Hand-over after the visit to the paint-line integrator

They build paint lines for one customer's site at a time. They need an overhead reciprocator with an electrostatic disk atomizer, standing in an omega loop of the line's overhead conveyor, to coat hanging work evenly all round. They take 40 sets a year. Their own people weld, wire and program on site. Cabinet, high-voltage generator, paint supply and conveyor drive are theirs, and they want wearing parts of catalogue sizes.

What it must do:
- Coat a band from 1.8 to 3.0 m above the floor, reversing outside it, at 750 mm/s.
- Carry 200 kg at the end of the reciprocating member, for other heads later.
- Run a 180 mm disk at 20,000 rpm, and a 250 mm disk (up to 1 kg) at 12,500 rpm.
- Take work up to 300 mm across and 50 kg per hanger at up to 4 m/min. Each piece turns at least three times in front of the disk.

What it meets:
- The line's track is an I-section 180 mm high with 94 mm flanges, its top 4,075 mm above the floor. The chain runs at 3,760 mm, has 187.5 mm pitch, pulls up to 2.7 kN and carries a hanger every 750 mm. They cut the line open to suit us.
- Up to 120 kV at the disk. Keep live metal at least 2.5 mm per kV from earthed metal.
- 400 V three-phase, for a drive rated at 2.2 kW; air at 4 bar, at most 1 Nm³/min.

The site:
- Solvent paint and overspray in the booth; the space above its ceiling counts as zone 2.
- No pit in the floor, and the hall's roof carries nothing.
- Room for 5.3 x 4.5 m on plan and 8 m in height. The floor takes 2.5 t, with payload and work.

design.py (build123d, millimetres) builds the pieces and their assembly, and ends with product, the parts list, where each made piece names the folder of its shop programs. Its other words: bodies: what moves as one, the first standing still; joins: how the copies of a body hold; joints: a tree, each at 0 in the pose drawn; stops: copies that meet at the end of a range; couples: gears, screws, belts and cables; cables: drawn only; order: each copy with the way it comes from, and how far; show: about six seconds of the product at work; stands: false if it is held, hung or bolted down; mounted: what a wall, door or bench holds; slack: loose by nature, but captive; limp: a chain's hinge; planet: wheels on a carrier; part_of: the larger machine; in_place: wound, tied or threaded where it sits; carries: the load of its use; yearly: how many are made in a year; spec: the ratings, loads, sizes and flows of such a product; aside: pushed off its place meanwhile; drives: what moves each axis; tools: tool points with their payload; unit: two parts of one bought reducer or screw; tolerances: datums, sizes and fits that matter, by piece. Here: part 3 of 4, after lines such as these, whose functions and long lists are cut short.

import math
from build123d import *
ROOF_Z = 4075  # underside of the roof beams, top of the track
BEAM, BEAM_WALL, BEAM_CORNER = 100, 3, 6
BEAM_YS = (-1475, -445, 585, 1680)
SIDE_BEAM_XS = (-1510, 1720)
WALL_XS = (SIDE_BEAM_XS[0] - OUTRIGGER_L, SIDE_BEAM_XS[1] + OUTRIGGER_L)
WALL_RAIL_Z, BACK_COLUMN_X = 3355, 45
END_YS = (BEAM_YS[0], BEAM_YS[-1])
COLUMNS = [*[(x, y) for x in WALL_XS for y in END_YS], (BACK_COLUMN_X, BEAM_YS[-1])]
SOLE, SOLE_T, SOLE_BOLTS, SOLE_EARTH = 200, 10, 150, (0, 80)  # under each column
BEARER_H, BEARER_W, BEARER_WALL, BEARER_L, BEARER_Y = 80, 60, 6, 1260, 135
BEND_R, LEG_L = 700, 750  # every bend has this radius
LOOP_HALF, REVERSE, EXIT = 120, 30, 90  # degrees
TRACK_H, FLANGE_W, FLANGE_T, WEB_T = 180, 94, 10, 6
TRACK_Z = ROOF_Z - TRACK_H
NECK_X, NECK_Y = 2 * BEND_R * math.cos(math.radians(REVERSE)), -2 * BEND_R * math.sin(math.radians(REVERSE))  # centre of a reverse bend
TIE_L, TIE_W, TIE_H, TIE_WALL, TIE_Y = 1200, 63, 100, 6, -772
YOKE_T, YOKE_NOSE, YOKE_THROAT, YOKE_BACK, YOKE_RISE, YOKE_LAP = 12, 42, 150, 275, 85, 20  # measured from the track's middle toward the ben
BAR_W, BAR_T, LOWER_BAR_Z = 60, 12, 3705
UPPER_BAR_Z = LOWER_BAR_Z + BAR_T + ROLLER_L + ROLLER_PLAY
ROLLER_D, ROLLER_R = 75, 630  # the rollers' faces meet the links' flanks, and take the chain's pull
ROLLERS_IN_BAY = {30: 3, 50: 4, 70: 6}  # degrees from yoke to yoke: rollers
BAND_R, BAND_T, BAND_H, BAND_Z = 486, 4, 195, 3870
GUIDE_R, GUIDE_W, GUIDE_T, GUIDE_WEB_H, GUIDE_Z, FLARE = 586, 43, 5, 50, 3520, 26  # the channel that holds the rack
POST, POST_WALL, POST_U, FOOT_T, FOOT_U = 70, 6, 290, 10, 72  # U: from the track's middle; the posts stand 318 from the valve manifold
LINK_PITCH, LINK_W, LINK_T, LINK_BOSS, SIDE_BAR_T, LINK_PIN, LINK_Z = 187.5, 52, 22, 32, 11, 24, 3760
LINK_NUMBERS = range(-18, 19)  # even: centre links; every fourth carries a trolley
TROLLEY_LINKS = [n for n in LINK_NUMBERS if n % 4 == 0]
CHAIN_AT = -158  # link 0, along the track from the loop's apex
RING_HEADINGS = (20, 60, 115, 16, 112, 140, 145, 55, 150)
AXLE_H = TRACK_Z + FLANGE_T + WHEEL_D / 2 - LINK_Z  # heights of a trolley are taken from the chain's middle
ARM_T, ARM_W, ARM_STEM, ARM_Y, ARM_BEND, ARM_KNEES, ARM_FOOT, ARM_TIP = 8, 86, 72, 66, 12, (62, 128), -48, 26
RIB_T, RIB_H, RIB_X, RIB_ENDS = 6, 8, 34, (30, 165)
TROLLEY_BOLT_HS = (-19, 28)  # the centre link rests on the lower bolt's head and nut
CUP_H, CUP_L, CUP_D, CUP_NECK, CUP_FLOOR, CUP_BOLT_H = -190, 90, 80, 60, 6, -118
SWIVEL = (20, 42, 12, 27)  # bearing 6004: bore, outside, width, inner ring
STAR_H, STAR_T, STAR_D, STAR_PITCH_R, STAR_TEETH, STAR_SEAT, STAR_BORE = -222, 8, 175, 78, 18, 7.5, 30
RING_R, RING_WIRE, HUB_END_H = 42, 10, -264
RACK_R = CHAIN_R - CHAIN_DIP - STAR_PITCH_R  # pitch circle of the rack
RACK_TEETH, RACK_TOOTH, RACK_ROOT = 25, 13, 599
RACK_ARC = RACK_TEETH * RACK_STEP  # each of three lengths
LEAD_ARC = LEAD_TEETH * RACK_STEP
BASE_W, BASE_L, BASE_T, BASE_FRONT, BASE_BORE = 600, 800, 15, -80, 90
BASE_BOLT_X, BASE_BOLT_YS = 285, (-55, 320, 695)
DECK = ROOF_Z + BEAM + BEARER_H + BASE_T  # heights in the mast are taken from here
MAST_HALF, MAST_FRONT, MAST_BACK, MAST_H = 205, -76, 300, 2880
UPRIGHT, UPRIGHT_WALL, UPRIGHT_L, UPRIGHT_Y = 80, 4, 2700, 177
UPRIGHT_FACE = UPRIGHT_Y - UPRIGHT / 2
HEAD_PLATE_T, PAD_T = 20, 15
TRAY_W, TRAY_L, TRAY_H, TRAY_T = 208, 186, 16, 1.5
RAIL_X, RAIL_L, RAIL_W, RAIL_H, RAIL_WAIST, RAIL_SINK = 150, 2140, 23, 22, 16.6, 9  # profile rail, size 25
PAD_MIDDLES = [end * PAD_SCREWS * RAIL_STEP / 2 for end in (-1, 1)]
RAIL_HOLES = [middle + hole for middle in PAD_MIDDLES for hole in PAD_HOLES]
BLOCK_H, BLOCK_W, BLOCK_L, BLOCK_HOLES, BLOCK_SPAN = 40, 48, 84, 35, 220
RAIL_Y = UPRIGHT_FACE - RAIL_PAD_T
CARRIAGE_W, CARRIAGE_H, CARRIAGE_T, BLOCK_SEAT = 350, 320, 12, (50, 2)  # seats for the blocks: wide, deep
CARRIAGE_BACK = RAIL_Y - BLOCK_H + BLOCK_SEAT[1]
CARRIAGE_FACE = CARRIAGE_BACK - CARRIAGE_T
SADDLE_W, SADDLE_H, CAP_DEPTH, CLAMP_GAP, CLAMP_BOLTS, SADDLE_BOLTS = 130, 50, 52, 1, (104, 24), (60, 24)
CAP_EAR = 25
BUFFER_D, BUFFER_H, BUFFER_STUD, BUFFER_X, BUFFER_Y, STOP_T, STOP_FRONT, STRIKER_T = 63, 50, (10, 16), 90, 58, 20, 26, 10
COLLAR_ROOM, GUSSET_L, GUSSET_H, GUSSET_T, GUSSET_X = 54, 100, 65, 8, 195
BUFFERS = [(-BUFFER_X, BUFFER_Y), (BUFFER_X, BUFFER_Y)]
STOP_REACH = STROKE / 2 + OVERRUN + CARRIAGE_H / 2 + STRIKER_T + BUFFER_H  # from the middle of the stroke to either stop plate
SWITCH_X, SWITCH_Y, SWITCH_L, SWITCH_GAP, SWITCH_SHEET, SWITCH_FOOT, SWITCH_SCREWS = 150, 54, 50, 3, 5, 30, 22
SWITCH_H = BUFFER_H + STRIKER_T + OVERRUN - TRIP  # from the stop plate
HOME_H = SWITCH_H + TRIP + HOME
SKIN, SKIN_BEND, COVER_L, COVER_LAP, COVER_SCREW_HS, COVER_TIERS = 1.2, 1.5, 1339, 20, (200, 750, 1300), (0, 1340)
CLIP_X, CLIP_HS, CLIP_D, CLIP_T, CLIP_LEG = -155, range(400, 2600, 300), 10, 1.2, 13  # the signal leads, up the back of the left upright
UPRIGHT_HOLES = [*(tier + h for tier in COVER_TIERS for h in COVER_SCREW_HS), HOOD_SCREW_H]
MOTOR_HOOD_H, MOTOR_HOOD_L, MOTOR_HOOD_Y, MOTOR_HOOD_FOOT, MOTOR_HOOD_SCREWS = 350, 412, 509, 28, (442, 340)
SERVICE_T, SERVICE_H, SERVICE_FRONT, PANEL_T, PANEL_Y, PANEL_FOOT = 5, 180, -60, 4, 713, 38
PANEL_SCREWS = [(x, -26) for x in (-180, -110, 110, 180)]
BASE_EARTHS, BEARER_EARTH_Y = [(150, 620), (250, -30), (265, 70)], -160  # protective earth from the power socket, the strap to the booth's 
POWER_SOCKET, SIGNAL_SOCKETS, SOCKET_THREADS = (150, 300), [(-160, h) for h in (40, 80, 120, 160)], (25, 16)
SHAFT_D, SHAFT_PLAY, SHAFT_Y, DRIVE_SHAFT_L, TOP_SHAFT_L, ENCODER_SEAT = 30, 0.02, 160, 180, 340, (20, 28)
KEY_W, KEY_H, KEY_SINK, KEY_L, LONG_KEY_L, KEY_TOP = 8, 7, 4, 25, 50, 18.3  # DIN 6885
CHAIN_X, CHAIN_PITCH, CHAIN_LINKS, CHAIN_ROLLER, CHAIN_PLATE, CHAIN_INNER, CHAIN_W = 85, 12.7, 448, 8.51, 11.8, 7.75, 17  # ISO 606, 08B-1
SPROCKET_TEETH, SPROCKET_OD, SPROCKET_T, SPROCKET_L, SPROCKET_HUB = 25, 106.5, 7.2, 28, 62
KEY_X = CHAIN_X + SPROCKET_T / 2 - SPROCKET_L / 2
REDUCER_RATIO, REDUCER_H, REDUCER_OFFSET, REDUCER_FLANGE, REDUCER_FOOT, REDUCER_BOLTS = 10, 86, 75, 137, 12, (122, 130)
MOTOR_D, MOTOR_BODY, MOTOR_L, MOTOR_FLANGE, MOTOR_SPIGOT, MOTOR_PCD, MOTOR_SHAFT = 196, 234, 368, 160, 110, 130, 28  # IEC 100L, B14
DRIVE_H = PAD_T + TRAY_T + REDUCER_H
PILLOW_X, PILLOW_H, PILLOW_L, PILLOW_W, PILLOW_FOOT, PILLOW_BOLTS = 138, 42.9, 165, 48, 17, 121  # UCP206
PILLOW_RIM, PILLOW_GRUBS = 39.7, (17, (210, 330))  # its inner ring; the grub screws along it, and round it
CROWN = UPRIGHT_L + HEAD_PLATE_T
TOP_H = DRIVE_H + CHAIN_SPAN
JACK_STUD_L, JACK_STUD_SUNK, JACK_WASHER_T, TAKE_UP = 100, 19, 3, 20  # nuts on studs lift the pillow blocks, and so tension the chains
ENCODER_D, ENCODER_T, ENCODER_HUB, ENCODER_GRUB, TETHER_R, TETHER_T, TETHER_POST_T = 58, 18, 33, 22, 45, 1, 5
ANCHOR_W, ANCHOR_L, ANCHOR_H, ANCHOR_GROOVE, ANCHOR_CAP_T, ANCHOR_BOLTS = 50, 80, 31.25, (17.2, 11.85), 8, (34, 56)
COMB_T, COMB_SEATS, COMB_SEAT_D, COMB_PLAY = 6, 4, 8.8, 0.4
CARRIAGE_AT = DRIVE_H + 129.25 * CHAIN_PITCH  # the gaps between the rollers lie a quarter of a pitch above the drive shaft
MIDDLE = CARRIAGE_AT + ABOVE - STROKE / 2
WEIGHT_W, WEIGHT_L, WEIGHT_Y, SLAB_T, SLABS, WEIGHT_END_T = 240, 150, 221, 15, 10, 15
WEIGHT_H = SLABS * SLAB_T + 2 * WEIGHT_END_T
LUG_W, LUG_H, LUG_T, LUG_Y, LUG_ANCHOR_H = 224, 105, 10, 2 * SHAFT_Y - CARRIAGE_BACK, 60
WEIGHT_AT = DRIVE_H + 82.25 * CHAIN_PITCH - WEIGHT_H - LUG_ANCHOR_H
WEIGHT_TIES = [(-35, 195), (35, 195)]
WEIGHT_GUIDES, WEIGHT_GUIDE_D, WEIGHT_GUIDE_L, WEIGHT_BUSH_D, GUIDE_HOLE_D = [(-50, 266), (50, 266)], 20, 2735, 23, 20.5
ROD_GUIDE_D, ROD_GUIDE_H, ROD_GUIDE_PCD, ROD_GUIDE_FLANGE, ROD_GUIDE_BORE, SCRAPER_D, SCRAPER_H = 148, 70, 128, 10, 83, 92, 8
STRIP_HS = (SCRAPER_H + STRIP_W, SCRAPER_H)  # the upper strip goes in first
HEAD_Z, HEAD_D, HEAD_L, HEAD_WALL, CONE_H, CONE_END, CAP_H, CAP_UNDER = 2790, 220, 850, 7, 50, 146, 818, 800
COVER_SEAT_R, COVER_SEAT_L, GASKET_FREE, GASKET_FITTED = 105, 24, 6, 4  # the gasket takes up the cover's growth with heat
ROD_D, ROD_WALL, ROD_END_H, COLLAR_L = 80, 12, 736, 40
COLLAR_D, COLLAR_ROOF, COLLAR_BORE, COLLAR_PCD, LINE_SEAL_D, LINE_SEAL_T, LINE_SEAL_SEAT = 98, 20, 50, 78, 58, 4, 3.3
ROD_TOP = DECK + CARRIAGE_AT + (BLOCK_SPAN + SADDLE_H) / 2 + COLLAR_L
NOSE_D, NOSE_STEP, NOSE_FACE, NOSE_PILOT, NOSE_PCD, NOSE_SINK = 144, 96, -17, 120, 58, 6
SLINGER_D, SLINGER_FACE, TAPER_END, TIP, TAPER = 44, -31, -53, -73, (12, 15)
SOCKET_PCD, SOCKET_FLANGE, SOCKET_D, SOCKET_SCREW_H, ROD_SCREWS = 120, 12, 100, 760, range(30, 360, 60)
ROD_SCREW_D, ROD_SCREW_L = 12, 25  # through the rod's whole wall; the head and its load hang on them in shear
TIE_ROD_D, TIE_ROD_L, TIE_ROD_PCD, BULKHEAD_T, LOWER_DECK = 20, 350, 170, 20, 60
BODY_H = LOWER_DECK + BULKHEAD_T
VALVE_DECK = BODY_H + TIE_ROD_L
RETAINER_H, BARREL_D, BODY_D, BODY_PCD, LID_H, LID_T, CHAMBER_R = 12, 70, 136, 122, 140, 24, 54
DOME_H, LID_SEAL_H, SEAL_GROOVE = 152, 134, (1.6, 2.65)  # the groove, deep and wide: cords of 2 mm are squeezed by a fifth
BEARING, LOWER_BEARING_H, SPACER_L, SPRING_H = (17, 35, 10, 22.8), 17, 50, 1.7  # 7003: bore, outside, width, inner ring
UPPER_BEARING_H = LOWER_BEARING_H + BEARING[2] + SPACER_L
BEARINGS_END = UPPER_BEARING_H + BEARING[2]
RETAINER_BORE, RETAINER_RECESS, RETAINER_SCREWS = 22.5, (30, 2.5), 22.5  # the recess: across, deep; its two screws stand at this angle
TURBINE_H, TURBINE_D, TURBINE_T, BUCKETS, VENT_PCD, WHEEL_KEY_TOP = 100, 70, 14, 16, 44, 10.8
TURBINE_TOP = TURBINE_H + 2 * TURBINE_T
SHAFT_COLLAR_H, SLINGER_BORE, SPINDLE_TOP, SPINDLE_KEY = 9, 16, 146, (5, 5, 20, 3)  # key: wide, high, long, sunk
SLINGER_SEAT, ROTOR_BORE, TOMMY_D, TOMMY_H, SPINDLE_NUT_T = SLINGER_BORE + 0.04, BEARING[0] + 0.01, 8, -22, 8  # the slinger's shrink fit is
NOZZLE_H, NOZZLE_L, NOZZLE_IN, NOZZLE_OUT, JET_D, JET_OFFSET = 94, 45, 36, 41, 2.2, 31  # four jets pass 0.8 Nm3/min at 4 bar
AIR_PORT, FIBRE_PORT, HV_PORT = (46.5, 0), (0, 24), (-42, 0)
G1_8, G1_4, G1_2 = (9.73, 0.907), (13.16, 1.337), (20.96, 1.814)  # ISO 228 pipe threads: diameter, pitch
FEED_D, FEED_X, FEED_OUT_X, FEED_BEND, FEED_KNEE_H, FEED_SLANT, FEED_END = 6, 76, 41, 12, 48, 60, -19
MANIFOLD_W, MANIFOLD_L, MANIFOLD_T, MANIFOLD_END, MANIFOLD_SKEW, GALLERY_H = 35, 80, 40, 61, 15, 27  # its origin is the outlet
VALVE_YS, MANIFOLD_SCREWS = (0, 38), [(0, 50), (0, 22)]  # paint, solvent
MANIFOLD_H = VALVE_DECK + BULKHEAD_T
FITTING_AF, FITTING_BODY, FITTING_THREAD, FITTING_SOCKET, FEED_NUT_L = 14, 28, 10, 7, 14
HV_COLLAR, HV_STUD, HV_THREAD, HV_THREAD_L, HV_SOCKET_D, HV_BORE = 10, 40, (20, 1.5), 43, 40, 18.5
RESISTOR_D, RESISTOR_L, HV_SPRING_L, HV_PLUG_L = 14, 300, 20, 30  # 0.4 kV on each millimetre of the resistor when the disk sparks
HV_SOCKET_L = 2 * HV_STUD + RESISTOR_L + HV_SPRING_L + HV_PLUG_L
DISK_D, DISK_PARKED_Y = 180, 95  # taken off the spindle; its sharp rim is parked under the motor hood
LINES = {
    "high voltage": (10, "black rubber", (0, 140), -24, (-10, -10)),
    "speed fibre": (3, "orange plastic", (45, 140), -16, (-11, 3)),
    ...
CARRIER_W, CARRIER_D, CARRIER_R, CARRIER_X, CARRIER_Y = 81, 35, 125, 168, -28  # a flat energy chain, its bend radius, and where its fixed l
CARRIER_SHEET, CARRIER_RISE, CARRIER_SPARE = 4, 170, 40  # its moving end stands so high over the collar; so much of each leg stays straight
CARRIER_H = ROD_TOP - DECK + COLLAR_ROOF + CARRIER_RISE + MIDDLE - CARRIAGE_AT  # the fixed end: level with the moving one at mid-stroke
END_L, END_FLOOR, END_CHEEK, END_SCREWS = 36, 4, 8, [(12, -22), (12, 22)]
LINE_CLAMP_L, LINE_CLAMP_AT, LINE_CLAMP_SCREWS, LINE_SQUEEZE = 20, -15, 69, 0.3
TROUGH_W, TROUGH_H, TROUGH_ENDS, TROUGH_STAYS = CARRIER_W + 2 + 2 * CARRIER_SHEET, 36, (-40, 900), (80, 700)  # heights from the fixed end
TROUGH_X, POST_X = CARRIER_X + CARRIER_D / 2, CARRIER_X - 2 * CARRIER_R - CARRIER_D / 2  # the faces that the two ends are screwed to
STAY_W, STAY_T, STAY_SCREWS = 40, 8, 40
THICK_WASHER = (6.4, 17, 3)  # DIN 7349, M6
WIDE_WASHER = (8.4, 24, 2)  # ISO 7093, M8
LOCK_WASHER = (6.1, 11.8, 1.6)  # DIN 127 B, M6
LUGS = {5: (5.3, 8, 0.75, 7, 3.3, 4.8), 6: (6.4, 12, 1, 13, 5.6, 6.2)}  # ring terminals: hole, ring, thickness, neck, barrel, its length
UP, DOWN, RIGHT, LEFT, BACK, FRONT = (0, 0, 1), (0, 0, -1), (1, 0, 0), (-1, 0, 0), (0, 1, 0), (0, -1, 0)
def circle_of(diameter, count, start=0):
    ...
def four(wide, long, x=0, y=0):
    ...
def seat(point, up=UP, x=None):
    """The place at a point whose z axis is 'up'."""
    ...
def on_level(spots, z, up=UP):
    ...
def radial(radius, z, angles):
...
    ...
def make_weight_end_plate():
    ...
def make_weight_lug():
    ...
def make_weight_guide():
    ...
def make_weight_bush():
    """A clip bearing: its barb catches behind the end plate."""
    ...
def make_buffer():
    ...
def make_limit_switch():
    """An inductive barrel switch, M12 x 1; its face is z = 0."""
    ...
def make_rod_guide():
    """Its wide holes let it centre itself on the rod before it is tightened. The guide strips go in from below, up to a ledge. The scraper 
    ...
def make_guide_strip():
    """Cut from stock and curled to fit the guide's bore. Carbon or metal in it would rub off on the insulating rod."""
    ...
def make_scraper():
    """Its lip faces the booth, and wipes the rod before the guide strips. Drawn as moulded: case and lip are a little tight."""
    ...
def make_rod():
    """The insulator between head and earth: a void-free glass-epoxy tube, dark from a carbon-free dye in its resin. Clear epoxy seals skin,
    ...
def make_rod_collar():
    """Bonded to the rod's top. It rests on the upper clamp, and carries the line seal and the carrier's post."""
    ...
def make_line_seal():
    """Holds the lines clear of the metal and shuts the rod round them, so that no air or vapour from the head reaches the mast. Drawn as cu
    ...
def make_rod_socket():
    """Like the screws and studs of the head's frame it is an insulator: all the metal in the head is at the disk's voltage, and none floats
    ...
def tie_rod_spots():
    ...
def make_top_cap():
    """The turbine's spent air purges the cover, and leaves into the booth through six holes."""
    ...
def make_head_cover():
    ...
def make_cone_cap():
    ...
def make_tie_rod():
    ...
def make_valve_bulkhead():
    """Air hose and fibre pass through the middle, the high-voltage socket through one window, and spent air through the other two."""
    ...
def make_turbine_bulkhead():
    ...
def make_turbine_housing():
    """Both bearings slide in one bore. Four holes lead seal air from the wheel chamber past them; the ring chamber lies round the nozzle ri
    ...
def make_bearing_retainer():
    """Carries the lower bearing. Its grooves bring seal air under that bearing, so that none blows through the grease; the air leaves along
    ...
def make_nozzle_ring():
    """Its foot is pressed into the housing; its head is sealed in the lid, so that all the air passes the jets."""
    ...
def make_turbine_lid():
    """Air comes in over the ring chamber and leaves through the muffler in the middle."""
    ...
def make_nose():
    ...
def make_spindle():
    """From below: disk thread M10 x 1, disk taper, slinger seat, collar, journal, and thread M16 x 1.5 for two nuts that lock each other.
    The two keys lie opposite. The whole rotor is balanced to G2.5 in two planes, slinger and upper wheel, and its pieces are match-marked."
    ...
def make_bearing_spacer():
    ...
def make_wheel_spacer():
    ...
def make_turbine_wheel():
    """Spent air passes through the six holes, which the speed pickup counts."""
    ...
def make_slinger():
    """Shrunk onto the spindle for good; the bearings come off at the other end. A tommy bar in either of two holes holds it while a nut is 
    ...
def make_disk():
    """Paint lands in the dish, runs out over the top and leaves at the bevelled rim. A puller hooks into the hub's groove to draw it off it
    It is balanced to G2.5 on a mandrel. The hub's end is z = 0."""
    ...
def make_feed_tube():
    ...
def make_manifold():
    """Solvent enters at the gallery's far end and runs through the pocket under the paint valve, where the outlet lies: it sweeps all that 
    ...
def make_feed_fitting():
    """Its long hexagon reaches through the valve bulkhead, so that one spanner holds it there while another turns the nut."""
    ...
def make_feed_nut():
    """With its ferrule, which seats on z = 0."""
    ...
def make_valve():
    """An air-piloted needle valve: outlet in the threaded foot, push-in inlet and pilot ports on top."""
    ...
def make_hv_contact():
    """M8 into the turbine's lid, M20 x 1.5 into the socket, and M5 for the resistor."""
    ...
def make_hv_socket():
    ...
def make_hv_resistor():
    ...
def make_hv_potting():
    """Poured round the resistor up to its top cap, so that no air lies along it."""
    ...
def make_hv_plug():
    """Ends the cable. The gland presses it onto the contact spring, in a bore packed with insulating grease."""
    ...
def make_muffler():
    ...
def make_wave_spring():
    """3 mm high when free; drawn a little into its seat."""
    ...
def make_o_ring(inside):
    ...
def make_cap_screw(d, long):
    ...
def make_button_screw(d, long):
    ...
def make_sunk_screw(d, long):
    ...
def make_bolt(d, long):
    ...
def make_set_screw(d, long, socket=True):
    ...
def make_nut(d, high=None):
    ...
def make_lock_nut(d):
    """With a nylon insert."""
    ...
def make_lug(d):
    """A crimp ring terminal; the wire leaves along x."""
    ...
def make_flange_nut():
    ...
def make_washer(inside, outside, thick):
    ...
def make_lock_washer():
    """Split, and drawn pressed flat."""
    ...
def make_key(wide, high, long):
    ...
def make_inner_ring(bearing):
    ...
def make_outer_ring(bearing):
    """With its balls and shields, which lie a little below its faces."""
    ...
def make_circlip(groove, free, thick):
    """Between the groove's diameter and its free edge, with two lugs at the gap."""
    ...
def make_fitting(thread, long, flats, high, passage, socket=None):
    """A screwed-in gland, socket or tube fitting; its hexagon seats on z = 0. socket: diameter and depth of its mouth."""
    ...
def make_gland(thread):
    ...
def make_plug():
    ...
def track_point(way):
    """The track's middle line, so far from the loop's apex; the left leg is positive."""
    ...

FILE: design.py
def chain_links(advance=0):
    """For each link: its rear pin, its front pin, its heading."""
    half = BEND_R * math.asin(LINK_PITCH / 2 / BEND_R)
    pins = {0: CHAIN_AT + advance - half}
    for step, last in ((1, LINK_NUMBERS[-1] + 1), (-1, LINK_NUMBERS[0])):
        for n in range(0, last, step):
            way = pins[n]
            for _ in range(6):
                way += step * (LINK_PITCH - math.dist(track_point(way), track_point(pins[n])))
            pins[n + step] = way
    links = {}
    for n in LINK_NUMBERS:
        a, b = track_point(pins[n]), track_point(pins[n + 1])
        links[n] = (a, b, math.degrees(math.atan2(b[1] - a[1], b[0] - a[0])) % 360, (pins[n] + pins[n + 1]) / 2)
    return links


def hanger_turn(way):
    """How far the rack has turned a star wheel against its trolley; off the rack it stands."""
    reach = 1.5 * RACK_ARC + LEAD_ARC
    return max(-reach, min(reach, math.degrees(way / BEND_R))) * RACK_R / STAR_PITCH_R


def hanger_stand(n, wanted):
    """The angle nearest the wanted heading at which the star wheel meshes."""
    _, _, heading, way = LINKS[n]
    tooth = 360 / STAR_TEETH
    meshed = hanger_turn(way) + tooth * RACK_TEETH / 2
    return meshed + tooth * round((wanted - heading - meshed) / tooth)


# ---------------------------------------------------------------- where each copy stands
def about(centre, degrees, z=0):
    return Pos(*centre, z) * Rot(0, 0, degrees)


def both_sides(x, y, z, thick):
    """A flat piece, and the same turned over on the other side of the middle."""
    return [Pos(x, y, z), Pos(-x, y, z + thick) * Rot(0, 180, 0)]


def each(outer, *inner):
    return [a * b for a in outer for b in inner]


def mast(x, y, h, up=UP, across=None):
    return seat((x, y, DECK + h), up, across)


LOOP, NECKS, EXITS = (0, 0), [(-NECK_X, NECK_Y), (NECK_X, NECK_Y)], [(-NECK_X, NECK_Y - LEG_L), (NECK_X, NECK_Y - LEG_L)]
# Each bend: its centre, and its yokes by angle, each with what its top is welded to
BENDS = [
    (LOOP, {-30: "Loop flange-4", 20: "Loop flange-4", 90: "Roof beam-3", 160: "Loop flange-3", 210: "Loop flange-3"}),
    (NECKS[0], {0: "Neck flange-3", 30: "Roof beam-2"}),
    (NECKS[1], {150: "Roof beam-2", 180: "Neck flange-4"}),
    (EXITS[0], {-90: "Exit flange-3", -60: "Exit flange-3", -30: "Exit flange-3", 0: "Roof beam-1"}),
    (EXITS[1], {180: "Roof beam-1", 210: "Exit flange-4", 240: "Exit flange-4", 270: "Exit flange-4"}),
]
YOKES = {name: [(centre, a, top) for centre, tops in BENDS for a, top in tops.items() if top.startswith("Roof") == cut] for name, cut in (("Yoke", False), ("Cut yoke", True))}
BAYS = {name: [(centre, a) for centre, tops in BENDS for a, b in zip(tops, list(tops)[1:]) if b - a == span] for name, span in zip(("Short", "Middle", "Long"), ROLLERS_IN_BAY)}
BAY_SPAN = dict(zip(BAYS, ROLLERS_IN_BAY))
ROLLERS = [about(centre, a + turn) * Pos(ROLLER_R, 0, 0) for name, bays in BAYS.items() for centre, a in bays for turn in roller_angles(BAY_SPAN[name])]
POSTS = [(-30, 1), (90, -1), (210, -1)]  # the yoke, and the side of it

LINKS = chain_links()
LINK_PLACES = {n: Pos((a[0] + b[0]) / 2, (a[1] + b[1]) / 2, LINK_Z) * Rot(0, 0, heading) for n, (a, b, heading, _) in LINKS.items()}
TROLLEYS = [LINK_PLACES[n] for n in TROLLEY_LINKS]
ARMS = each(TROLLEYS, Pos(), Rot(0, 0, 180))
HANGERS = [LINK_PLACES[n] * Rot(0, 0, hanger_stand(n, wanted)) for n, wanted in zip(TROLLEY_LINKS, RING_HEADINGS)]

MOTOR = mast(0, SHAFT_Y + REDUCER_FLANGE, DRIVE_H + REDUCER_OFFSET, FRONT)
DRIVE_SHAFT, TOP_SHAFT = mast(0, SHAFT_Y, DRIVE_H, LEFT, DOWN), mast(0, SHAFT_Y, TOP_H, LEFT, UP)
SPROCKETS = each([DRIVE_SHAFT, TOP_SHAFT], Pos(0, 0, -CHAIN_X), seat((0, 0, CHAIN_X), DOWN))
PILLOWS = [mast(side * PILLOW_X, SHAFT_Y, TOP_H - PILLOW_H, UP, (0, side, 0)) for side in (-1, 1)]
PILLOW_RINGS = each(PILLOWS, seat((0, 0, PILLOW_H), BACK))
JACK_SEATS, PILLOW_SEATS = (each(PILLOWS, *[seat((side * PILLOW_BOLTS / 2, 0, h), way) for side in (-1, 1)]) for h, way in ((0, DOWN), (PILLOW_FOOT, UP)))
ENCODER = mast(-TOP_SHAFT_L / 2, SHAFT_Y, TOP_H, LEFT, FRONT)
RAILS = [mast(side * RAIL_X, RAIL_Y, MIDDLE, FRONT, UP) for side in (-1, 1)]
STOPS = [mast(0, 0, MIDDLE - STOP_REACH), mast(0, 0, MIDDLE + STOP_REACH, DOWN, LEFT)]
SWITCH_BRACKETS = [stop * Pos(side * SWITCH_X, SWITCH_Y, 0) for stop, side in zip(STOPS, (-1, 1))]
SWITCHES = [*each(SWITCH_BRACKETS, Pos(0, 0, SWITCH_H)), SWITCH_BRACKETS[0] * Pos(0, 0, HOME_H)]  # lower limit, upper limit, home
SWITCH_FACES = each(SWITCHES, seat((0, CARRIAGE_FACE - SWITCH_GAP - SWITCH_Y, 0), FRONT))
COLLAR_TOP = Pos(0, 0, ROD_TOP + COLLAR_ROOF)
CARRIER_ENDS = [mast(TROUGH_X, CARRIER_Y, CARRIER_H, LEFT, UP), COLLAR_TOP * seat((POST_X, CARRIER_Y, CARRIER_RISE), RIGHT, UP)]
CARRIAGE = mast(0, CARRIAGE_BACK, CARRIAGE_AT, FRONT)
CLAMPS = [mast(0, 0, CARRIAGE_AT + side * BLOCK_SPAN / 2) for side in (-1, 1)]
WEIGHT = mast(0, 0, WEIGHT_AT)
ANCHORS = [mast(side * CHAIN_X, y, h, way) for y, h, way in ((CARRIAGE_BACK, CARRIAGE_AT, BACK), (LUG_Y, WEIGHT_AT + WEIGHT_H + LUG_ANCHOR_H, FRONT)) for side in (1, -1)]
BASE_BOLTS = [mast(side * BASE_BOLT_X, y, 0) for side in (-1, 1) for y in BASE_BOLT_YS]
EARTHS = [*[mast(x, y, 0, UP, FRONT) for x, y in BASE_EARTHS], mast(BASE_BOLT_X, BEARER_EARTH_Y, -BASE_T, UP, BACK), Pos(*COLUMNS[-1]) * seat((*SOLE_EARTH, SOLE_T), UP, BACK)]
DISK = mast(0, MOTOR_HOOD_Y + DISK_PARKED_Y, MOTOR_HOOD_H - SKIN, DOWN)
GLANDS = {name: mast(MAST_HALF, *spot, RIGHT) for name, (_, _, spot, _, _) in LINES.items()}
HEAD = Pos(0, 0, HEAD_Z)
LID = HEAD * Pos(0, 0, LID_H + LID_T)
HV_FOOT = LID * Pos(*HV_PORT)
RESISTOR_TOP = HV_FOOT * Pos(0, 0, HV_COLLAR + HV_STUD + RESISTOR_L)
MANIFOLD = HEAD * Pos(FEED_X, 0, MANIFOLD_H) * Rot(0, 0, MANIFOLD_SKEW)
LID_SEATS = [LID * seat((x, y, 0), UP, LEFT) for x, y in circle_of(BODY_PCD, 6, 30)]
MANIFOLD_SEATS = [MANIFOLD * seat((x, y, -BULKHEAD_T), DOWN, LEFT) for x, y in MANIFOLD_SCREWS]
CLIPS = [mast(CLIP_X, UPRIGHT_Y + UPRIGHT / 2, h, BACK) for h in CLIP_HS]


def first_on_lug(seats):
    return [seats[0] * Pos(0, 0, LUGS[5][2]), *seats[1:]]


def side_screws(y, heights):
    return [mast(way[0] * (MAST_HALF + SKIN), y, h, way) for way in (LEFT, RIGHT) for h in heights]


PLACES = {
    "Roof beam": [seat((SIDE_BEAM_XS[0] + BEAM / 2, y, ROOF_Z + BEAM / 2), RIGHT) for y in BEAM_YS],
    "Side beam": [seat((x, BEAM_YS[0] - BEAM / 2, ROOF_Z + BEAM / 2), BACK) for x in SIDE_BEAM_XS],
    "Outrigger": [seat((x, y, ROOF_Z + BEAM / 2), RIGHT) for x in (WALL_XS[0] - BEAM / 2, SIDE_BEAM_XS[1] + BEAM / 2) for y in END_YS],

    "Beam cap": [*[seat((x, y + way[1] * BEAM / 2, ROOF_Z + BEAM / 2), way) for x in SIDE_BEAM_XS for y, way in zip(END_YS, (FRONT, BACK))],
                 *[seat((x + way[0] * BEAM / 2, y, ROOF_Z + BEAM / 2), way) for x, way in zip(WALL_XS, (LEFT, RIGHT)) for y in END_YS]],
    "Wall rail": [seat((x, BEAM_YS[0] + BEAM / 2, WALL_RAIL_Z), BACK) for x in WALL_XS],
    "Column": on_level(COLUMNS, SOLE_T),
    "Sole plate": on_level(COLUMNS, 0),
    "Bearer": [seat((side * (BASE_BOLT_X - BEARER_W / 2), BEARER_Y, ROOF_Z + BEAM + BEARER_H / 2), BACK, (0, 0, side)) for side in (-1, 1)],
    "Loop flange": [about(LOOP, a, z) for z in (TRACK_Z, ROOF_Z - FLANGE_T) for a in (90, 90 - LOOP_HALF)],
    "Loop web": [about(LOOP, a, TRACK_Z + FLANGE_T) for a in (90, 90 - LOOP_HALF)],
    "Neck flange": [place for z in (TRACK_Z, ROOF_Z - FLANGE_T) for place in both_sides(*NECKS[0], z, FLANGE_T)],
    "Neck web": both_sides(*NECKS[0], TRACK_Z + FLANGE_T, TRACK_H - 2 * FLANGE_T),
    "Exit flange": [about(centre, a, z) for z in (TRACK_Z, ROOF_Z - FLANGE_T) for centre, a in zip(EXITS, (-EXIT, 180))],
    "Exit web": [about(centre, a, TRACK_Z + FLANGE_T) for centre, a in zip(EXITS, (-EXIT, 180))],
    "Cross tie": [seat((-TIE_L / 2, TIE_Y, ROOF_Z), RIGHT)],
    **{name: [about(centre, a) * seat((BEND_R, -YOKE_T / 2, ROOF_Z), BACK, LEFT) for centre, a, _ in yokes] for name, yokes in YOKES.items()},
    **{f"{name} {piece}": [about(centre, a, z) for centre, a in bays] for name, bays in BAYS.items() for piece, z in (("lower bar", LOWER_BAR_Z), ("upper bar", UPPER_BAR_Z), ("band", BAND_Z))},
    "Turn roller": each(ROLLERS, Pos(0, 0, LOWER_BAR_Z + BAR_T)),
    "Roller screw": each(ROLLERS, seat((0, 0, LOWER_BAR_Z), DOWN)),
    "Channel flange": [place for z in (GUIDE_Z, GUIDE_Z + GUIDE_T + GUIDE_WEB_H) for place in both_sides(0, 0, z, GUIDE_T)],
    "Channel web": [about(LOOP, a, GUIDE_Z + GUIDE_T) for a in (90, 90 - LOOP_HALF)],
    "Channel flare": [about(centre, a, GUIDE_Z + GUIDE_T) for centre, a in zip(NECKS, (REVERSE - FLARE, 180 - REVERSE))],
    "Rack": [about(LOOP, 90 + (k - 1.5) * RACK_ARC, LINK_Z + STAR_H) for k in range(3)],
    "Rack lead": both_sides(*LOOP, LINK_Z + STAR_H, STAR_T),
    "Post": [about(LOOP, a, GUIDE_Z) * Pos(BEND_R - POST_U, side * YOKE_T / 2) * Rot(0, 0, 45 * (side - 1)) for a, side in POSTS],
    "Post foot": [about(LOOP, a, GUIDE_Z - FOOT_T) * Pos(BEND_R - FOOT_U, side * (YOKE_T + POST) / 2) * Rot(0, 0, 180) for a, side in POSTS],
    "Centre link": [LINK_PLACES[n] for n in LINK_NUMBERS[::2]],
    "Side links": [LINK_PLACES[n] for n in LINK_NUMBERS[1::2]],
    "Trolley arm": ARMS,
    "Arm rib": each(ARMS, *[seat((side * RIB_X - RIB_T / 2, 0, 0), RIGHT) for side in (-1, 1)]),
    "Trolley wheel": each(ARMS, seat((0, ARM_Y - ARM_T / 2, AXLE_H), BACK)),
    "Wheel screw": each(ARMS, seat((0, ARM_Y + ARM_T / 2, AXLE_H), BACK)),
    "Pendant": each(TROLLEYS, seat((0, ARM_T / 2, 0), FRONT)),
    "Trolley bolt": each(TROLLEYS, *[seat((0, 1.5 * ARM_T, h), BACK) for h in TROLLEY_BOLT_HS]),
    "Trolley nut": each(TROLLEYS, *[seat((0, -1.5 * ARM_T, h), FRONT) for h in TROLLEY_BOLT_HS]),
    "Swivel cup": each(TROLLEYS, Pos(0, 0, CUP_H)),
    "Cup bolt": each(TROLLEYS, seat((0, -CUP_NECK / 2, CUP_BOLT_H), FRONT)),
    "Cup nut": each(TROLLEYS, seat((0, CUP_NECK / 2, CUP_BOLT_H), BACK)),
    "Swivel outer ring": each(TROLLEYS, Pos(0, 0, CUP_H + CUP_FLOOR)),
    "Swivel inner ring": each(HANGERS, Pos(0, 0, CUP_H + CUP_FLOOR)),
    "Hub circlip": each(HANGERS, Pos(0, 0, CUP_H + CUP_FLOOR + SWIVEL[2] + 0.05)),
    "Hanger hub": HANGERS,
    "Star wheel": each(HANGERS, Pos(0, 0, STAR_H)),
    "Hanger ring": each(HANGERS, seat((0, 0, HUB_END_H + RING_WIRE / 2 - RING_R), FRONT, UP)),
    "Base plate": [mast(0, 0, -BASE_T)],
    "Base bolt": BASE_BOLTS,
    "Base nut": each(BASE_BOLTS, seat((0, 0, -BASE_T - BEARER_WALL), DOWN)),
    "Drive pad": [mast(0, 0, 0)],
    "Upright": [mast(way[0] * (MAST_HALF - UPRIGHT / 2), UPRIGHT_Y, 0, UP, way) for way in (LEFT, RIGHT)],
    "Rail pad": [mast(side * RAIL_X, UPRIGHT_FACE, MIDDLE + h) for side in (-1, 1) for h in PAD_MIDDLES],
    "Head plate": [mast(0, 0, UPRIGHT_L)],
    "Stop plate": [mast(0, 0, MIDDLE - STOP_REACH - STOP_T), mast(0, 0, MIDDLE + STOP_REACH)],
    "Stop gusset": [mast(side * GUSSET_X + end * GUSSET_T / 2, UPRIGHT_FACE, MIDDLE + end * (STOP_REACH + STOP_T), (-end, 0, 0), FRONT) for end in (-1, 1) for side in (-1, 1)],
    "Carrier bracket": [mast(TROUGH_X + CARRIER_SHEET, 0, CARRIER_H + h, RIGHT) for h in TROUGH_STAYS],
    "Carrier trough": CARRIER_ENDS[:1],
    "Trough screw": each(CARRIER_ENDS[:1], *on_level(stay_screws(), -CARRIER_SHEET - STAY_T, DOWN)),
    "Carrier post": [COLLAR_TOP],
    "Post screw": each([COLLAR_TOP], *on_level(circle_of(COLLAR_PCD, 4, 45), CARRIER_SHEET)),
    "Carrier end": CARRIER_ENDS,
    "End screw": each(CARRIER_ENDS, *on_level(END_SCREWS, END_FLOOR)),
    "Line clamp": each(CARRIER_ENDS, *[seat((LINE_CLAMP_AT, 0, CARRIER_D / 2), *ways) for ways in ((DOWN, LEFT), (UP, RIGHT))]),
    "Line clamp screw": each(CARRIER_ENDS, *on_level(line_clamp_screws(), CARRIER_D)),
    "Line seal": [COLLAR_TOP * Pos(0, 0, -(LINE_SEAL_T + LINE_SEAL_SEAT) / 2)],
    "Cable clip": CLIPS,
    "Clip screw": each(CLIPS, Pos(0, 0, 2 * CLIP_T)),
    "Earth lug": EARTHS,
    "Earth washer": each(EARTHS, Pos(0, 0, LUGS[6][2])),
    "Earth screw": each(EARTHS, Pos(0, 0, LUGS[6][2] + LOCK_WASHER[2])),
    "Service panel": [mast(MAST_HALF - SERVICE_T, 0, 0, RIGHT)],
    "Connector panel": [mast(0, PANEL_Y, 0)],
    "Panel screw": [mast(x, PANEL_Y + y, PANEL_T) for x, y in PANEL_SCREWS],
    "Tether post": [ENCODER * Pos(0, 0, -TETHER_POST_T)],
    "Rail": RAILS,
    "Rail screw": each(RAILS, *[Pos(x, 0, RAIL_H - RAIL_SINK) for x in RAIL_HOLES]),
    "Rail block": each(RAILS, *[Pos(CARRIAGE_AT - MIDDLE + side * BLOCK_SPAN / 2, 0, 0) for side in (-1, 1)]),
    "Buffer": each(STOPS, *on_level(BUFFERS, 0)),
    "Switch bracket": SWITCH_BRACKETS,
    "Bracket screw": each(SWITCH_BRACKETS, *[Pos(k * SWITCH_SCREWS / 2, SWITCH_FOOT, SWITCH_SHEET) for k in (-1, 1)]),
    "Limit switch": SWITCH_FACES[:2],
    "Home switch": SWITCH_FACES[2:],
    "Switch nut": each(SWITCHES, *[seat((0, way[1] * SWITCH_SHEET / 2, 0), way) for way in (FRONT, BACK)]),
    "Drip tray": [mast(0, SHAFT_Y, PAD_T)],
    "Reducer housing": [mast(0, SHAFT_Y, DRIVE_H)],
    "Reducer wheel": [DRIVE_SHAFT],
    "Reducer worm": [MOTOR],
    "Reducer screw": [mast(x, y, PAD_T + TRAY_T + REDUCER_FOOT) for x, y in four(*REDUCER_BOLTS, y=SHAFT_Y)],
    "Motor housing": [MOTOR],
    "Motor rotor": [MOTOR],
    "Motor brake": [MOTOR],
    "Motor cowl": [MOTOR],
    "Motor bolt": [MOTOR * Pos(x, y, REDUCER_FOOT) for x, y in circle_of(MOTOR_PCD, 4, 45)],
    "Drive shaft": [DRIVE_SHAFT],
    "Top shaft": [TOP_SHAFT],
    "Reducer key": [DRIVE_SHAFT * seat((SHAFT_D / 2 - KEY_SINK, 0, 0), RIGHT, UP)],
    "Sprocket key": each([DRIVE_SHAFT, TOP_SHAFT], *[seat((SHAFT_D / 2 - KEY_SINK, 0, z), RIGHT, UP) for z in (-KEY_X, KEY_X)]),
    "Sprocket": SPROCKETS,
    "Sprocket set screw": each(SPROCKETS, seat((SHAFT_D / 2 - KEY_SINK + KEY_H + 12, 0, SPROCKET_L / 2), RIGHT)),
    "Lift chain": [mast(side * CHAIN_X, SHAFT_Y, DRIVE_H, RIGHT, UP) for side in (1, -1)],
    "Jack stud": [mast(x, y, CROWN - JACK_STUD_SUNK + JACK_STUD_L) for x, y in four(2 * PILLOW_X, PILLOW_BOLTS, y=SHAFT_Y)],
    "Jack nut": each(JACK_SEATS, Pos(0, 0, JACK_WASHER_T)),
    "Jack washer": JACK_SEATS,
    "Pillow block": PILLOWS,
    "Pillow ring": PILLOW_RINGS,
    "Pillow set screw": each(PILLOW_RINGS, *radial(SHAFT_D / 2 + 5, *PILLOW_GRUBS)),
    "Pillow washer": PILLOW_SEATS,
    "Pillow nut": each(PILLOW_SEATS, Pos(0, 0, JACK_WASHER_T)),
    "Encoder hub": [ENCODER],
    "Encoder set screw": [ENCODER * seat((0, ENCODER_SEAT[0] / 2 + 6, ENCODER_GRUB), BACK)],
    "Encoder body": [ENCODER],
    "Tether screw": [ENCODER * Pos(TETHER_R, 0, TETHER_T)],
    "Carriage plate": [CARRIAGE],
    "Striker": [mast(0, BUFFER_Y, CARRIAGE_AT + way[2] * CARRIAGE_H / 2, way, (way[2], 0, 0)) for way in (DOWN, UP)],
    "Block screw": [CARRIAGE * Pos(x, y, CARRIAGE_T) for x, y in block_holes()],
    "Clamp saddle": CLAMPS,
    "Saddle screw": each([CARRIAGE], *on_level(saddle_holes(), 0, DOWN)),
    "Clamp cap": CLAMPS,
    "Clamp screw": each(CLAMPS, *[seat((x, -CAP_EAR, z), FRONT) for x, z in four(*CLAMP_BOLTS)]),
    "Chain anchor": ANCHORS,
    "Chain comb": each(ANCHORS, seat((COMB_T / 2, 0, ANCHOR_H), LEFT)),
    "Anchor cap": each(ANCHORS, Pos(0, 0, ANCHOR_H)),
    "Anchor screw": each(ANCHORS, *on_level(four(*ANCHOR_BOLTS), ANCHOR_H + ANCHOR_CAP_T)),
    "Weight end plate": [WEIGHT * Pos(0, WEIGHT_Y, h) for h in (0, WEIGHT_H - WEIGHT_END_T)],
    "Weight slab": [WEIGHT * Pos(0, WEIGHT_Y, WEIGHT_END_T + k * SLAB_T) for k in range(SLABS)],
    "Weight lug": [WEIGHT * seat((0, LUG_Y + LUG_T, WEIGHT_H), FRONT)],
    "Weight stud": [WEIGHT * Pos(x, y, WEIGHT_H + 20) for x, y in WEIGHT_TIES],
    "Weight nut": each([WEIGHT], *on_level(WEIGHT_TIES, 0, DOWN), *on_level(WEIGHT_TIES, WEIGHT_H)),
    "Weight bush": each([WEIGHT], *on_level(WEIGHT_GUIDES, 0, DOWN), *on_level(WEIGHT_GUIDES, WEIGHT_H)),
    "Weight guide": [mast(x, y, PAD_T) for x, y in WEIGHT_GUIDES],
    "Guide stud": [mast(x, y, PAD_T + 16) for x, y in WEIGHT_GUIDES],
    **{f"{tier} front cover": [mast(0, MAST_FRONT - SKIN, h)] for tier, h in zip(("Lower", "Upper"), COVER_TIERS)},
    **{f"{tier} rear cover": [mast(0, MAST_BACK + SKIN, h, UP, LEFT)] for tier, h in zip(("Lower", "Upper"), COVER_TIERS)},
    "Cover screw": [place for lap in (-COVER_LAP, COVER_LAP) for place in side_screws(UPRIGHT_Y + lap, UPRIGHT_HOLES)],
    "Mast hood": [mast(0, (MAST_FRONT + MAST_BACK) / 2, MAST_H, DOWN, LEFT)],
    "Motor hood": [mast(0, MOTOR_HOOD_Y, 0)],
    "Hood screw": [mast(x, y, SKIN) for x, y in four(*MOTOR_HOOD_SCREWS, y=MOTOR_HOOD_Y)],
    "Power socket": [mast(POWER_SOCKET[0], PANEL_Y, POWER_SOCKET[1], BACK)],
    "Signal socket": [mast(x, PANEL_Y, h, BACK) for x, h in SIGNAL_SOCKETS],
    **{f"Gland M{size}": [GLANDS[name] for name, line in LINES.items() if gland_size(line[0]) == size] for size in (12, 16, 20)},
    "Disk": [DISK],
    "Disk bolt": [DISK * seat((0, 0, -SKIN), DOWN)],
    "Disk nut": [DISK * Pos(0, 0, SLINGER_FACE - TAPER_END)],
    "Rod guide": [mast(0, 0, 0)],
    "Rod guide washer": on_level(circle_of(ROD_GUIDE_PCD, 4, 45), DECK + ROD_GUIDE_FLANGE),
    "Rod guide screw": on_level(circle_of(ROD_GUIDE_PCD, 4, 45), DECK + ROD_GUIDE_FLANGE + THICK_WASHER[2]),
    "Guide strip": [mast(0, 0, h) for h in STRIP_HS],
    "Scraper": [mast(0, 0, SCRAPER_H, DOWN)],
    "Rod": [HEAD * Pos(0, 0, ROD_END_H)],
    "Rod collar": [Pos(0, 0, ROD_TOP - COLLAR_L)],
    **dict.fromkeys(("Rod socket", "Top cap", "Cone cap", "Turbine housing", "Bearing retainer", "Turbine lid", "Nose", "Spindle", "Slinger", "Feed tube"), [HEAD]),
    "Rod screw": each([HEAD], *radial(SOCKET_D / 2, SOCKET_SCREW_H, ROD_SCREWS)),
    "Socket screw": each([HEAD], *on_level(circle_of(SOCKET_PCD, 6), CAP_UNDER - SOCKET_FLANGE, DOWN)),
    "Head cover": [HEAD * Pos(0, 0, CONE_H)],
    "Cover gasket": [HEAD * Pos(0, 0, CAP_H - (GASKET_FREE + GASKET_FITTED) / 2)],
    "Tie rod": each([HEAD], *on_level(tie_rod_spots(), MANIFOLD_H), *on_level(tie_rod_spots(), BODY_H)),
    "Cap stud": each([HEAD], *on_level(tie_rod_spots(), CAP_UNDER - 20, DOWN)),
    "Tie stud": each([HEAD], *on_level(tie_rod_spots(), VALVE_DECK - 20, DOWN)),
    "Tie washer": each([HEAD], *on_level(tie_rod_spots(), LOWER_DECK, DOWN)),
    "Tie screw": each([HEAD], *on_level(tie_rod_spots(), LOWER_DECK - WIDE_WASHER[2], DOWN)),
    "Valve bulkhead": [HEAD * Pos(0, 0, VALVE_DECK)],
    "Turbine bulkhead": [HEAD * Pos(0, 0, LOWER_DECK)],
    "Housing washer": each([HEAD], *on_level(circle_of(BODY_PCD, 4, 45), LOWER_DECK, DOWN)),
    "Housing screw": each([HEAD], *on_level(circle_of(BODY_PCD, 4, 45), LOWER_DECK - 1.6, DOWN)),
    "Nose screw": each([HEAD], *on_level(circle_of(NOSE_PCD, 4, 45), NOSE_FACE + NOSE_SINK, DOWN)),
    "Spindle outer ring": [HEAD * Pos(0, 0, h) for h in (LOWER_BEARING_H, UPPER_BEARING_H)],
    "Spindle inner ring": [HEAD * Pos(0, 0, h) for h in (LOWER_BEARING_H, UPPER_BEARING_H)],
    "Bearing spacer": [HEAD * Pos(0, 0, UPPER_BEARING_H - SPACER_L)],
    "Wave spring": [HEAD * Pos(0, 0, BEARINGS_END)],
    "Retainer screw": each([HEAD], *on_level(circle_of(NOSE_PCD, 2, RETAINER_SCREWS), RETAINER_H, DOWN)),
    "Wheel spacer": [HEAD * Pos(0, 0, BEARINGS_END)],
    "Turbine wheel": [HEAD * Pos(0, 0, TURBINE_H + k * TURBINE_T) for k in (0, 1)],
    "Turbine key": each([HEAD], *radial(BEARING[0] / 2 - SPINDLE_KEY[3], TURBINE_H + TURBINE_T, (0, 180))),
    "Spindle nut": [HEAD * Pos(0, 0, TURBINE_TOP + k * SPINDLE_NUT_T) for k in (0, 1)],
    "Nozzle ring": [HEAD * Pos(0, 0, NOZZLE_H)],
    **dict.fromkeys(("Lid O-ring", "Nozzle O-ring"), [HEAD * Pos(0, 0, LID_SEAL_H + SEAL_GROOVE[1] / 2)]),
    "Lid screw": first_on_lug(LID_SEATS),
    "Bonding lug": [LID_SEATS[0], MANIFOLD_SEATS[0]],
    "Air fitting": [LID * Pos(*AIR_PORT)],
    "Muffler": [LID],
    "Speed pickup": [LID * Pos(*FIBRE_PORT)],
    "HV contact": [HV_FOOT],
    **dict.fromkeys(("HV resistor", "HV potting"), [HV_FOOT * Pos(0, 0, HV_COLLAR + HV_STUD)]),
    "HV spring": [RESISTOR_TOP],
    "HV plug": [RESISTOR_TOP * Pos(0, 0, HV_SPRING_L)],
    "HV socket": [HV_FOOT * Pos(0, 0, HV_COLLAR)],
    "HV gland": [HV_FOOT * Pos(0, 0, HV_COLLAR + HV_SOCKET_L)],
    "Manifold": [MANIFOLD],
    "Manifold screw": first_on_lug(MANIFOLD_SEATS),
    "Gallery plug": [MANIFOLD * seat((0, MANIFOLD_END, GALLERY_H), BACK)],
    "Paint valve": [MANIFOLD * Pos(0, y, MANIFOLD_T) for y in VALVE_YS],
    "Feed fitting": [MANIFOLD * seat((0, 0, 0), DOWN)],
    "Feed nut": [MANIFOLD * seat((0, 0, -FITTING_BODY - FITTING_THREAD), DOWN)],
}


def placed(name, piece):
    return [place * piece for place in PLACES[name]]


if __name__ == "__main__":
    assembly = Compound(children=[
        *placed("Sole plate", make_sole_plate()),  # Sole plate
        *placed("Column", make_column()),  # Column
        *placed("Wall rail", make_wall_rail()),  # Wall rail
        *placed("Outrigger", make_outrigger()),  # Outrigger
        *placed("Beam cap", make_beam_cap()),  # Beam cap
        *placed("Roof beam", make_roof_beam()),  # Roof beam
        *placed("Side beam", make_side_beam()),  # Side beam
        *placed("Bearer", make_bearer()),  # Bearer
        *placed("Loop flange", make_loop_flange()),  # Loop flange
        *placed("Loop web", make_loop_web()),  # Loop web
        *placed("Neck flange", make_neck_flange()),  # Neck flange
        *placed("Neck web", make_neck_web()),  # Neck web
        *placed("Exit flange", make_exit_flange()),  # Exit flange
        *placed("Exit web", make_exit_web()),  # Exit web
        *placed("Cross tie", make_cross_tie()),  # Cross tie
        *placed("Yoke", make_yoke()),  # Yoke
        *placed("Cut yoke", make_cut_yoke()),  # Cut yoke
        *placed("Short lower bar", make_short_lower_bar()),  # Short lower bar
        *placed("Short upper bar", make_short_upper_bar()),  # Short upper bar
        *placed("Short band", make_short_band()),  # Short band
        *placed("Middle lower bar", make_middle_lower_bar()),  # Middle lower bar
        *placed("Middle upper bar", make_middle_upper_bar()),  # Middle upper bar
        *placed("Middle band", make_middle_band()),  # Middle band
        *placed("Long lower bar", make_long_lower_bar()),  # Long lower bar
        *placed("Long upper bar", make_long_upper_bar()),  # Long upper bar
        *placed("Long band", make_long_band()),  # Long band
        *placed("Channel flange", make_channel_flange()),  # Channel flange
        *placed("Channel web", make_channel_web()),  # Channel web
        *placed("Channel flare", make_channel_flare()),  # Channel flare
        *placed("Rack", make_rack()),  # Rack
        *placed("Rack lead", make_rack_lead()),  # Rack lead
        *placed("Post", make_post()),  # Post
        *placed("Post foot", make_post_foot()),  # Post foot
        *placed("Turn roller", make_turn_roller()),  # Turn roller
        *placed("Roller screw", make_sunk_screw(12, 110)),  # Roller screw
        *placed("Centre link", make_centre_link()),  # Centre link
        *placed("Side links", make_side_links()),  # Side links
        *placed("Trolley arm", make_trolley_arm()),  # Trolley arm
        *placed("Arm rib", make_arm_rib()),  # Arm rib
        *placed("Trolley wheel", make_trolley_wheel()),  # Trolley wheel
        *placed("Wheel screw", make_button_screw(10, 25)),  # Wheel screw
        *placed("Pendant", make_pendant()),  # Pendant
        *placed("Trolley bolt", make_bolt(10, 35)),  # Trolley bolt
        *placed("Trolley nut", make_nut(10)),  # Trolley nut
        *placed("Swivel cup", make_swivel_cup()),  # Swivel cup
        *placed("Cup bolt", make_bolt(10, 75)),  # Cup bolt
        *placed("Cup nut", make_lock_nut(10)),  # Cup nut
        *placed("Swivel outer ring", make_outer_ring(SWIVEL)),  # Swivel outer ring
        *placed("Swivel inner ring", make_inner_ring(SWIVEL)),  # Swivel inner ring
        *placed("Hub circlip", make_circlip(19, 24, 1.2)),  # Hub circlip

        *placed("Hanger hub", make_hanger_hub()),  # Hanger hub
        *placed("Star wheel", make_star_wheel()),  # Star wheel
        *placed("Hanger ring", make_hanger_ring()),  # Hanger ring
        *placed("Base plate", make_base_plate()),  # Base plate
        *placed("Base bolt", make_bolt(12, 40)),  # Base bolt
        *placed("Base nut", make_lock_nut(12)),  # Base nut
        *placed("Drive pad", make_drive_pad()),  # Drive pad
        *placed("Upright", make_upright()),  # Upright
        *placed("Rail pad", make_rail_pad()),  # Rail pad
        *placed("Head plate", make_head_plate()),  # Head plate
        *placed("Stop plate", make_stop_plate()),  # Stop plate
        *placed("Stop gusset", make_stop_gusset()),  # Stop gusset
        *placed("Carrier bracket", make_carrier_bracket()),  # Carrier bracket
        *placed("Service panel", make_service_panel()),  # Service panel
        *placed("Connector panel", make_connector_panel()),  # Connector panel
        *placed("Tether post", make_tether_post()),  # Tether post
        *placed("Panel screw", make_cap_screw(5, 10)),  # Panel screw
        *placed("Carrier trough", make_carrier_trough()),  # Carrier trough
        *placed("Trough screw", make_button_screw(5, 12)),  # Trough screw
        *placed("Carrier post", make_carrier_post()),  # Carrier post
        *placed("Post screw", make_cap_screw(5, 16)),  # Post screw
        *placed("Carrier end", make_carrier_end()),  # Carrier end
        *placed("End screw", make_button_screw(5, 8)),  # End screw
        *placed("Line clamp", make_line_clamp()),  # Line clamp
        *placed("Line clamp screw", make_cap_screw(5, 40)),  # Line clamp screw
        *placed("Line seal", make_line_seal()),  # Line seal
        *placed("Cable clip", make_cable_clip()),  # Cable clip
        *placed("Clip screw", make_button_screw(4, 8)),  # Clip screw
        *placed("Earth lug", make_lug(6)),  # Earth lug
        *placed("Earth washer", make_lock_washer()),  # Earth washer
        *placed("Earth screw", make_cap_screw(6, 10)),  # Earth screw
        *placed("Rail", make_rail()),  # Rail
        *placed("Rail screw", make_cap_screw(6, 25)),  # Rail screw
        *placed("Rail block", make_rail_block()),  # Rail block
        *placed("Buffer", make_buffer()),  # Buffer
        *placed("Switch bracket", make_switch_bracket()),  # Switch bracket
        *placed("Bracket screw", make_cap_screw(6, 16)),  # Bracket screw
        *placed("Limit switch", make_limit_switch()),  # Limit switch
        *placed("Home switch", make_limit_switch()),  # Home switch
        *placed("Switch nut", make_nut(12, 6)),  # Switch nut
        *placed("Drip tray", make_drip_tray()),  # Drip tray
        *placed("Reducer housing", make_reducer_housing()),  # Reducer housing
        *placed("Reducer wheel", make_reducer_wheel()),  # Reducer wheel
        *placed("Reducer worm", make_reducer_worm()),  # Reducer worm
        *placed("Reducer screw", make_cap_screw(10, 25)),  # Reducer screw
        *placed("Motor housing", make_motor_housing()),  # Motor housing
        *placed("Motor rotor", make_motor_rotor()),  # Motor rotor
        *placed("Motor brake", make_motor_brake()),  # Motor brake
        *placed("Motor cowl", make_motor_cowl()),  # Motor cowl
        *placed("Motor bolt", make_bolt(8, 25)),  # Motor bolt
        *placed("Drive shaft", make_drive_shaft()),  # Drive shaft
        *placed("Top shaft", make_top_shaft()),  # Top shaft
        *placed("Reducer key", make_key(KEY_W, KEY_H, LONG_KEY_L)),  # Reducer key
        *placed("Sprocket key", make_key(KEY_W, KEY_H, KEY_L)),  # Sprocket key
        *placed("Sprocket", make_sprocket()),  # Sprocket
        *placed("Sprocket set screw", make_set_screw(6, 12)),  # Sprocket set screw
        *placed("Lift chain", make_lift_chain()),  # Lift chain
        *placed("Jack stud", make_set_screw(16, JACK_STUD_L, socket=False)),  # Jack stud
        *placed("Jack nut", make_nut(16)),  # Jack nut
        *placed("Jack washer", make_washer(17, 30, JACK_WASHER_T)),  # Jack washer
        *placed("Pillow block", make_pillow_block()),  # Pillow block
        *placed("Pillow ring", make_pillow_ring()),  # Pillow ring
        *placed("Pillow set screw", make_set_screw(6, 5)),  # Pillow set screw
        *placed("Pillow washer", make_washer(17, 30, JACK_WASHER_T)),  # Pillow washer
        *placed("Pillow nut", make_nut(16)),  # Pillow nut
        *placed("Encoder hub", make_encoder_hub()),  # Encoder hub
        *placed("Encoder set screw", make_set_screw(4, 6)),  # Encoder set screw
        *placed("Encoder body", make_encoder_body()),  # Encoder body
        *placed("Tether screw", make_button_screw(5, 6)),  # Tether screw
        *placed("Carriage plate", make_carriage_plate()),  # Carriage plate
        *placed("Striker", make_striker()),  # Striker
        *placed("Block screw", make_cap_screw(6, 16)),  # Block screw
        *placed("Clamp saddle", make_clamp_saddle()),  # Clamp saddle
        *placed("Saddle screw", make_cap_screw(8, 30)),  # Saddle screw
        *placed("Clamp cap", make_clamp_cap()),  # Clamp cap
        *placed("Clamp screw", make_cap_screw(8, 45)),  # Clamp screw
        *placed("Chain anchor", make_chain_anchor()),  # Chain anchor
        *placed("Chain comb", make_chain_comb()),  # Chain comb
        *placed("Anchor cap", make_anchor_cap()),  # Anchor cap
        *placed("Anchor screw", make_cap_screw(6, 50)),  # Anchor screw
        *placed("Weight end plate", make_weight_end_plate()),  # Weight end plate
        *placed("Weight slab", make_weight_slab()),  # Weight slab
        *placed("Weight lug", make_weight_lug()),  # Weight lug
        *placed("Weight stud", make_set_screw(12, 220, socket=False)),  # Weight stud
        *placed("Weight nut", make_lock_nut(12)),  # Weight nut
        *placed("Weight bush", make_weight_bush()),  # Weight bush
        *placed("Weight guide", make_weight_guide()),  # Weight guide
        *placed("Guide stud", make_set_screw(10, 30, socket=False)),  # Guide stud
        *placed("Lower front cover", make_lower_front_cover()),  # Lower front cover
        *placed("Lower rear cover", make_lower_rear_cover()),  # Lower rear cover
        *placed("Upper front cover", make_upper_front_cover()),  # Upper front cover
        *placed("Upper rear cover", make_upper_rear_cover()),  # Upper rear cover
        *placed("Cover screw", make_button_screw(4, 6)),  # Cover screw
        *placed("Mast hood", make_mast_hood()),  # Mast hood
        *placed("Motor hood", make_motor_hood()),  # Motor hood
        *placed("Hood screw", make_button_screw(5, 8)),  # Hood screw
        *placed("Power socket", make_fitting(25, 10, 30, 30, 0, (20, 14))),  # Power socket
        *placed("Signal socket", make_fitting(16, 15, 19, 8, 0, (12, 9))),  # Signal socket
        *placed("Gland M12", make_gland(12)),  # Gland M12
        *placed("Gland M16", make_gland(16)),  # Gland M16
        *placed("Gland M20", make_gland(20)),  # Gland M20
        *placed("Disk", make_disk()),  # Disk
        *placed("Disk bolt", make_bolt(10, 35)),  # Disk bolt
        *placed("Disk nut", make_flange_nut()),  # Disk nut
        *placed("Rod guide", make_rod_guide()),  # Rod guide
        *placed("Rod guide washer", make_washer(*THICK_WASHER)),  # Rod guide washer
        *placed("Rod guide screw", make_cap_screw(6, 20)),  # Rod guide screw
        *placed("Guide strip", make_guide_strip()),  # Guide strip
        *placed("Scraper", make_scraper()),  # Scraper
        *placed("Rod", make_rod()),  # Rod
        *placed("Rod collar", make_rod_collar()),  # Rod collar
        *placed("Rod socket", make_rod_socket()),  # Rod socket
        *placed("Rod screw", make_cap_screw(ROD_SCREW_D, ROD_SCREW_L)),  # Rod screw
        *placed("Socket screw", make_cap_screw(8, 30)),  # Socket screw
        *placed("Top cap", make_top_cap()),  # Top cap
        *placed("Head cover", make_head_cover()),  # Head cover
        *placed("Cone cap", make_cone_cap()),  # Cone cap
        *placed("Cover gasket", make_washer(2 * COVER_SEAT_R, HEAD_D, GASKET_FREE)),  # Cover gasket
        *placed("Tie rod", make_tie_rod()),  # Tie rod
        *placed("Cap stud", make_set_screw(8, 40, socket=False)),  # Cap stud
        *placed("Tie stud", make_set_screw(8, 60, socket=False)),  # Tie stud
        *placed("Tie washer", make_washer(*WIDE_WASHER)),  # Tie washer
        *placed("Tie screw", make_cap_screw(8, 40)),  # Tie screw
        *placed("Valve bulkhead", make_valve_bulkhead()),  # Valve bulkhead
        *placed("Turbine bulkhead", make_turbine_bulkhead()),  # Turbine bulkhead
        *placed("Turbine housing", make_turbine_housing()),  # Turbine housing
        *placed("Housing washer", make_washer(6.4, 18, 1.6)),  # Housing washer
        *placed("Housing screw", make_cap_screw(6, 30)),  # Housing screw
        *placed("Nose", make_nose()),  # Nose
        *placed("Nose screw", make_cap_screw(5, 40)),  # Nose screw
        *placed("Spindle", make_spindle()),  # Spindle
        *placed("Slinger", make_slinger()),  # Slinger
        *placed("Spindle outer ring", make_outer_ring(BEARING)),  # Spindle outer ring
        *placed("Spindle inner ring", make_inner_ring(BEARING)),  # Spindle inner ring
        *placed("Bearing spacer", make_bearing_spacer()),  # Bearing spacer
        *placed("Wheel spacer", make_wheel_spacer()),  # Wheel spacer
        *placed("Wave spring", make_wave_spring()),  # Wave spring
        *placed("Bearing retainer", make_bearing_retainer()),  # Bearing retainer
        *placed("Retainer screw", make_sunk_screw(4, 16)),  # Retainer screw
        *placed("Turbine wheel", make_turbine_wheel()),  # Turbine wheel
        *placed("Turbine key", make_key(*SPINDLE_KEY[:3])),  # Turbine key
        *placed("Spindle nut", make_nut(16, 8)),  # Spindle nut
        *placed("Nozzle ring", make_nozzle_ring()),  # Nozzle ring
        *placed("Turbine lid", make_turbine_lid()),  # Turbine lid
        *placed("Lid O-ring", make_o_ring(104.4)),  # Lid O-ring
        *placed("Nozzle O-ring", make_o_ring(78.6)),  # Nozzle O-ring
        *placed("Lid screw", make_cap_screw(5, 35)),  # Lid screw
        *placed("Bonding lug", make_lug(5)),  # Bonding lug
        *placed("Air fitting", make_fitting(G1_4[0], 7, 20, 26, 8.5, (12, 23))),  # Air fitting
        *placed("Muffler", make_muffler()),  # Muffler
        *placed("Speed pickup", make_fitting(6, 32, 10, 14, 0, (3, 10))),  # Speed pickup
        *placed("HV contact", make_hv_contact()),  # HV contact
        *placed("HV resistor", make_hv_resistor()),  # HV resistor
        *placed("HV socket", make_hv_socket()),  # HV socket
        *placed("HV potting", make_hv_potting()),  # HV potting
        *placed("HV spring", make_washer(10.4, 12, HV_SPRING_L)),  # HV spring
        *placed("HV plug", make_hv_plug()),  # HV plug
        *placed("HV gland", make_fitting(HV_THREAD[0], HV_STUD, 24, 23, 10.4)),  # HV gland
        *placed("Manifold", make_manifold()),  # Manifold
        *placed("Manifold screw", make_cap_screw(5, 30)),  # Manifold screw
        *placed("Gallery plug", make_plug()),  # Gallery plug
        *placed("Paint valve", make_valve()),  # Paint valve
        *placed("Feed fitting", make_feed_fitting()),  # Feed fitting
        *placed("Feed nut", make_feed_nut()),  # Feed nut
        *placed("Feed tube", make_feed_tube()),  # Feed tube
    ])


# ---------------------------------------------------------------- the product
STEEL, SHEET, STAINLESS, ALUMINIUM, ACETAL, GLASS_EPOXY = "mild steel S235", "steel DC01", "stainless steel 304", "aluminium 6061-T6", "acetal (POM)", "filament-wound GRP"
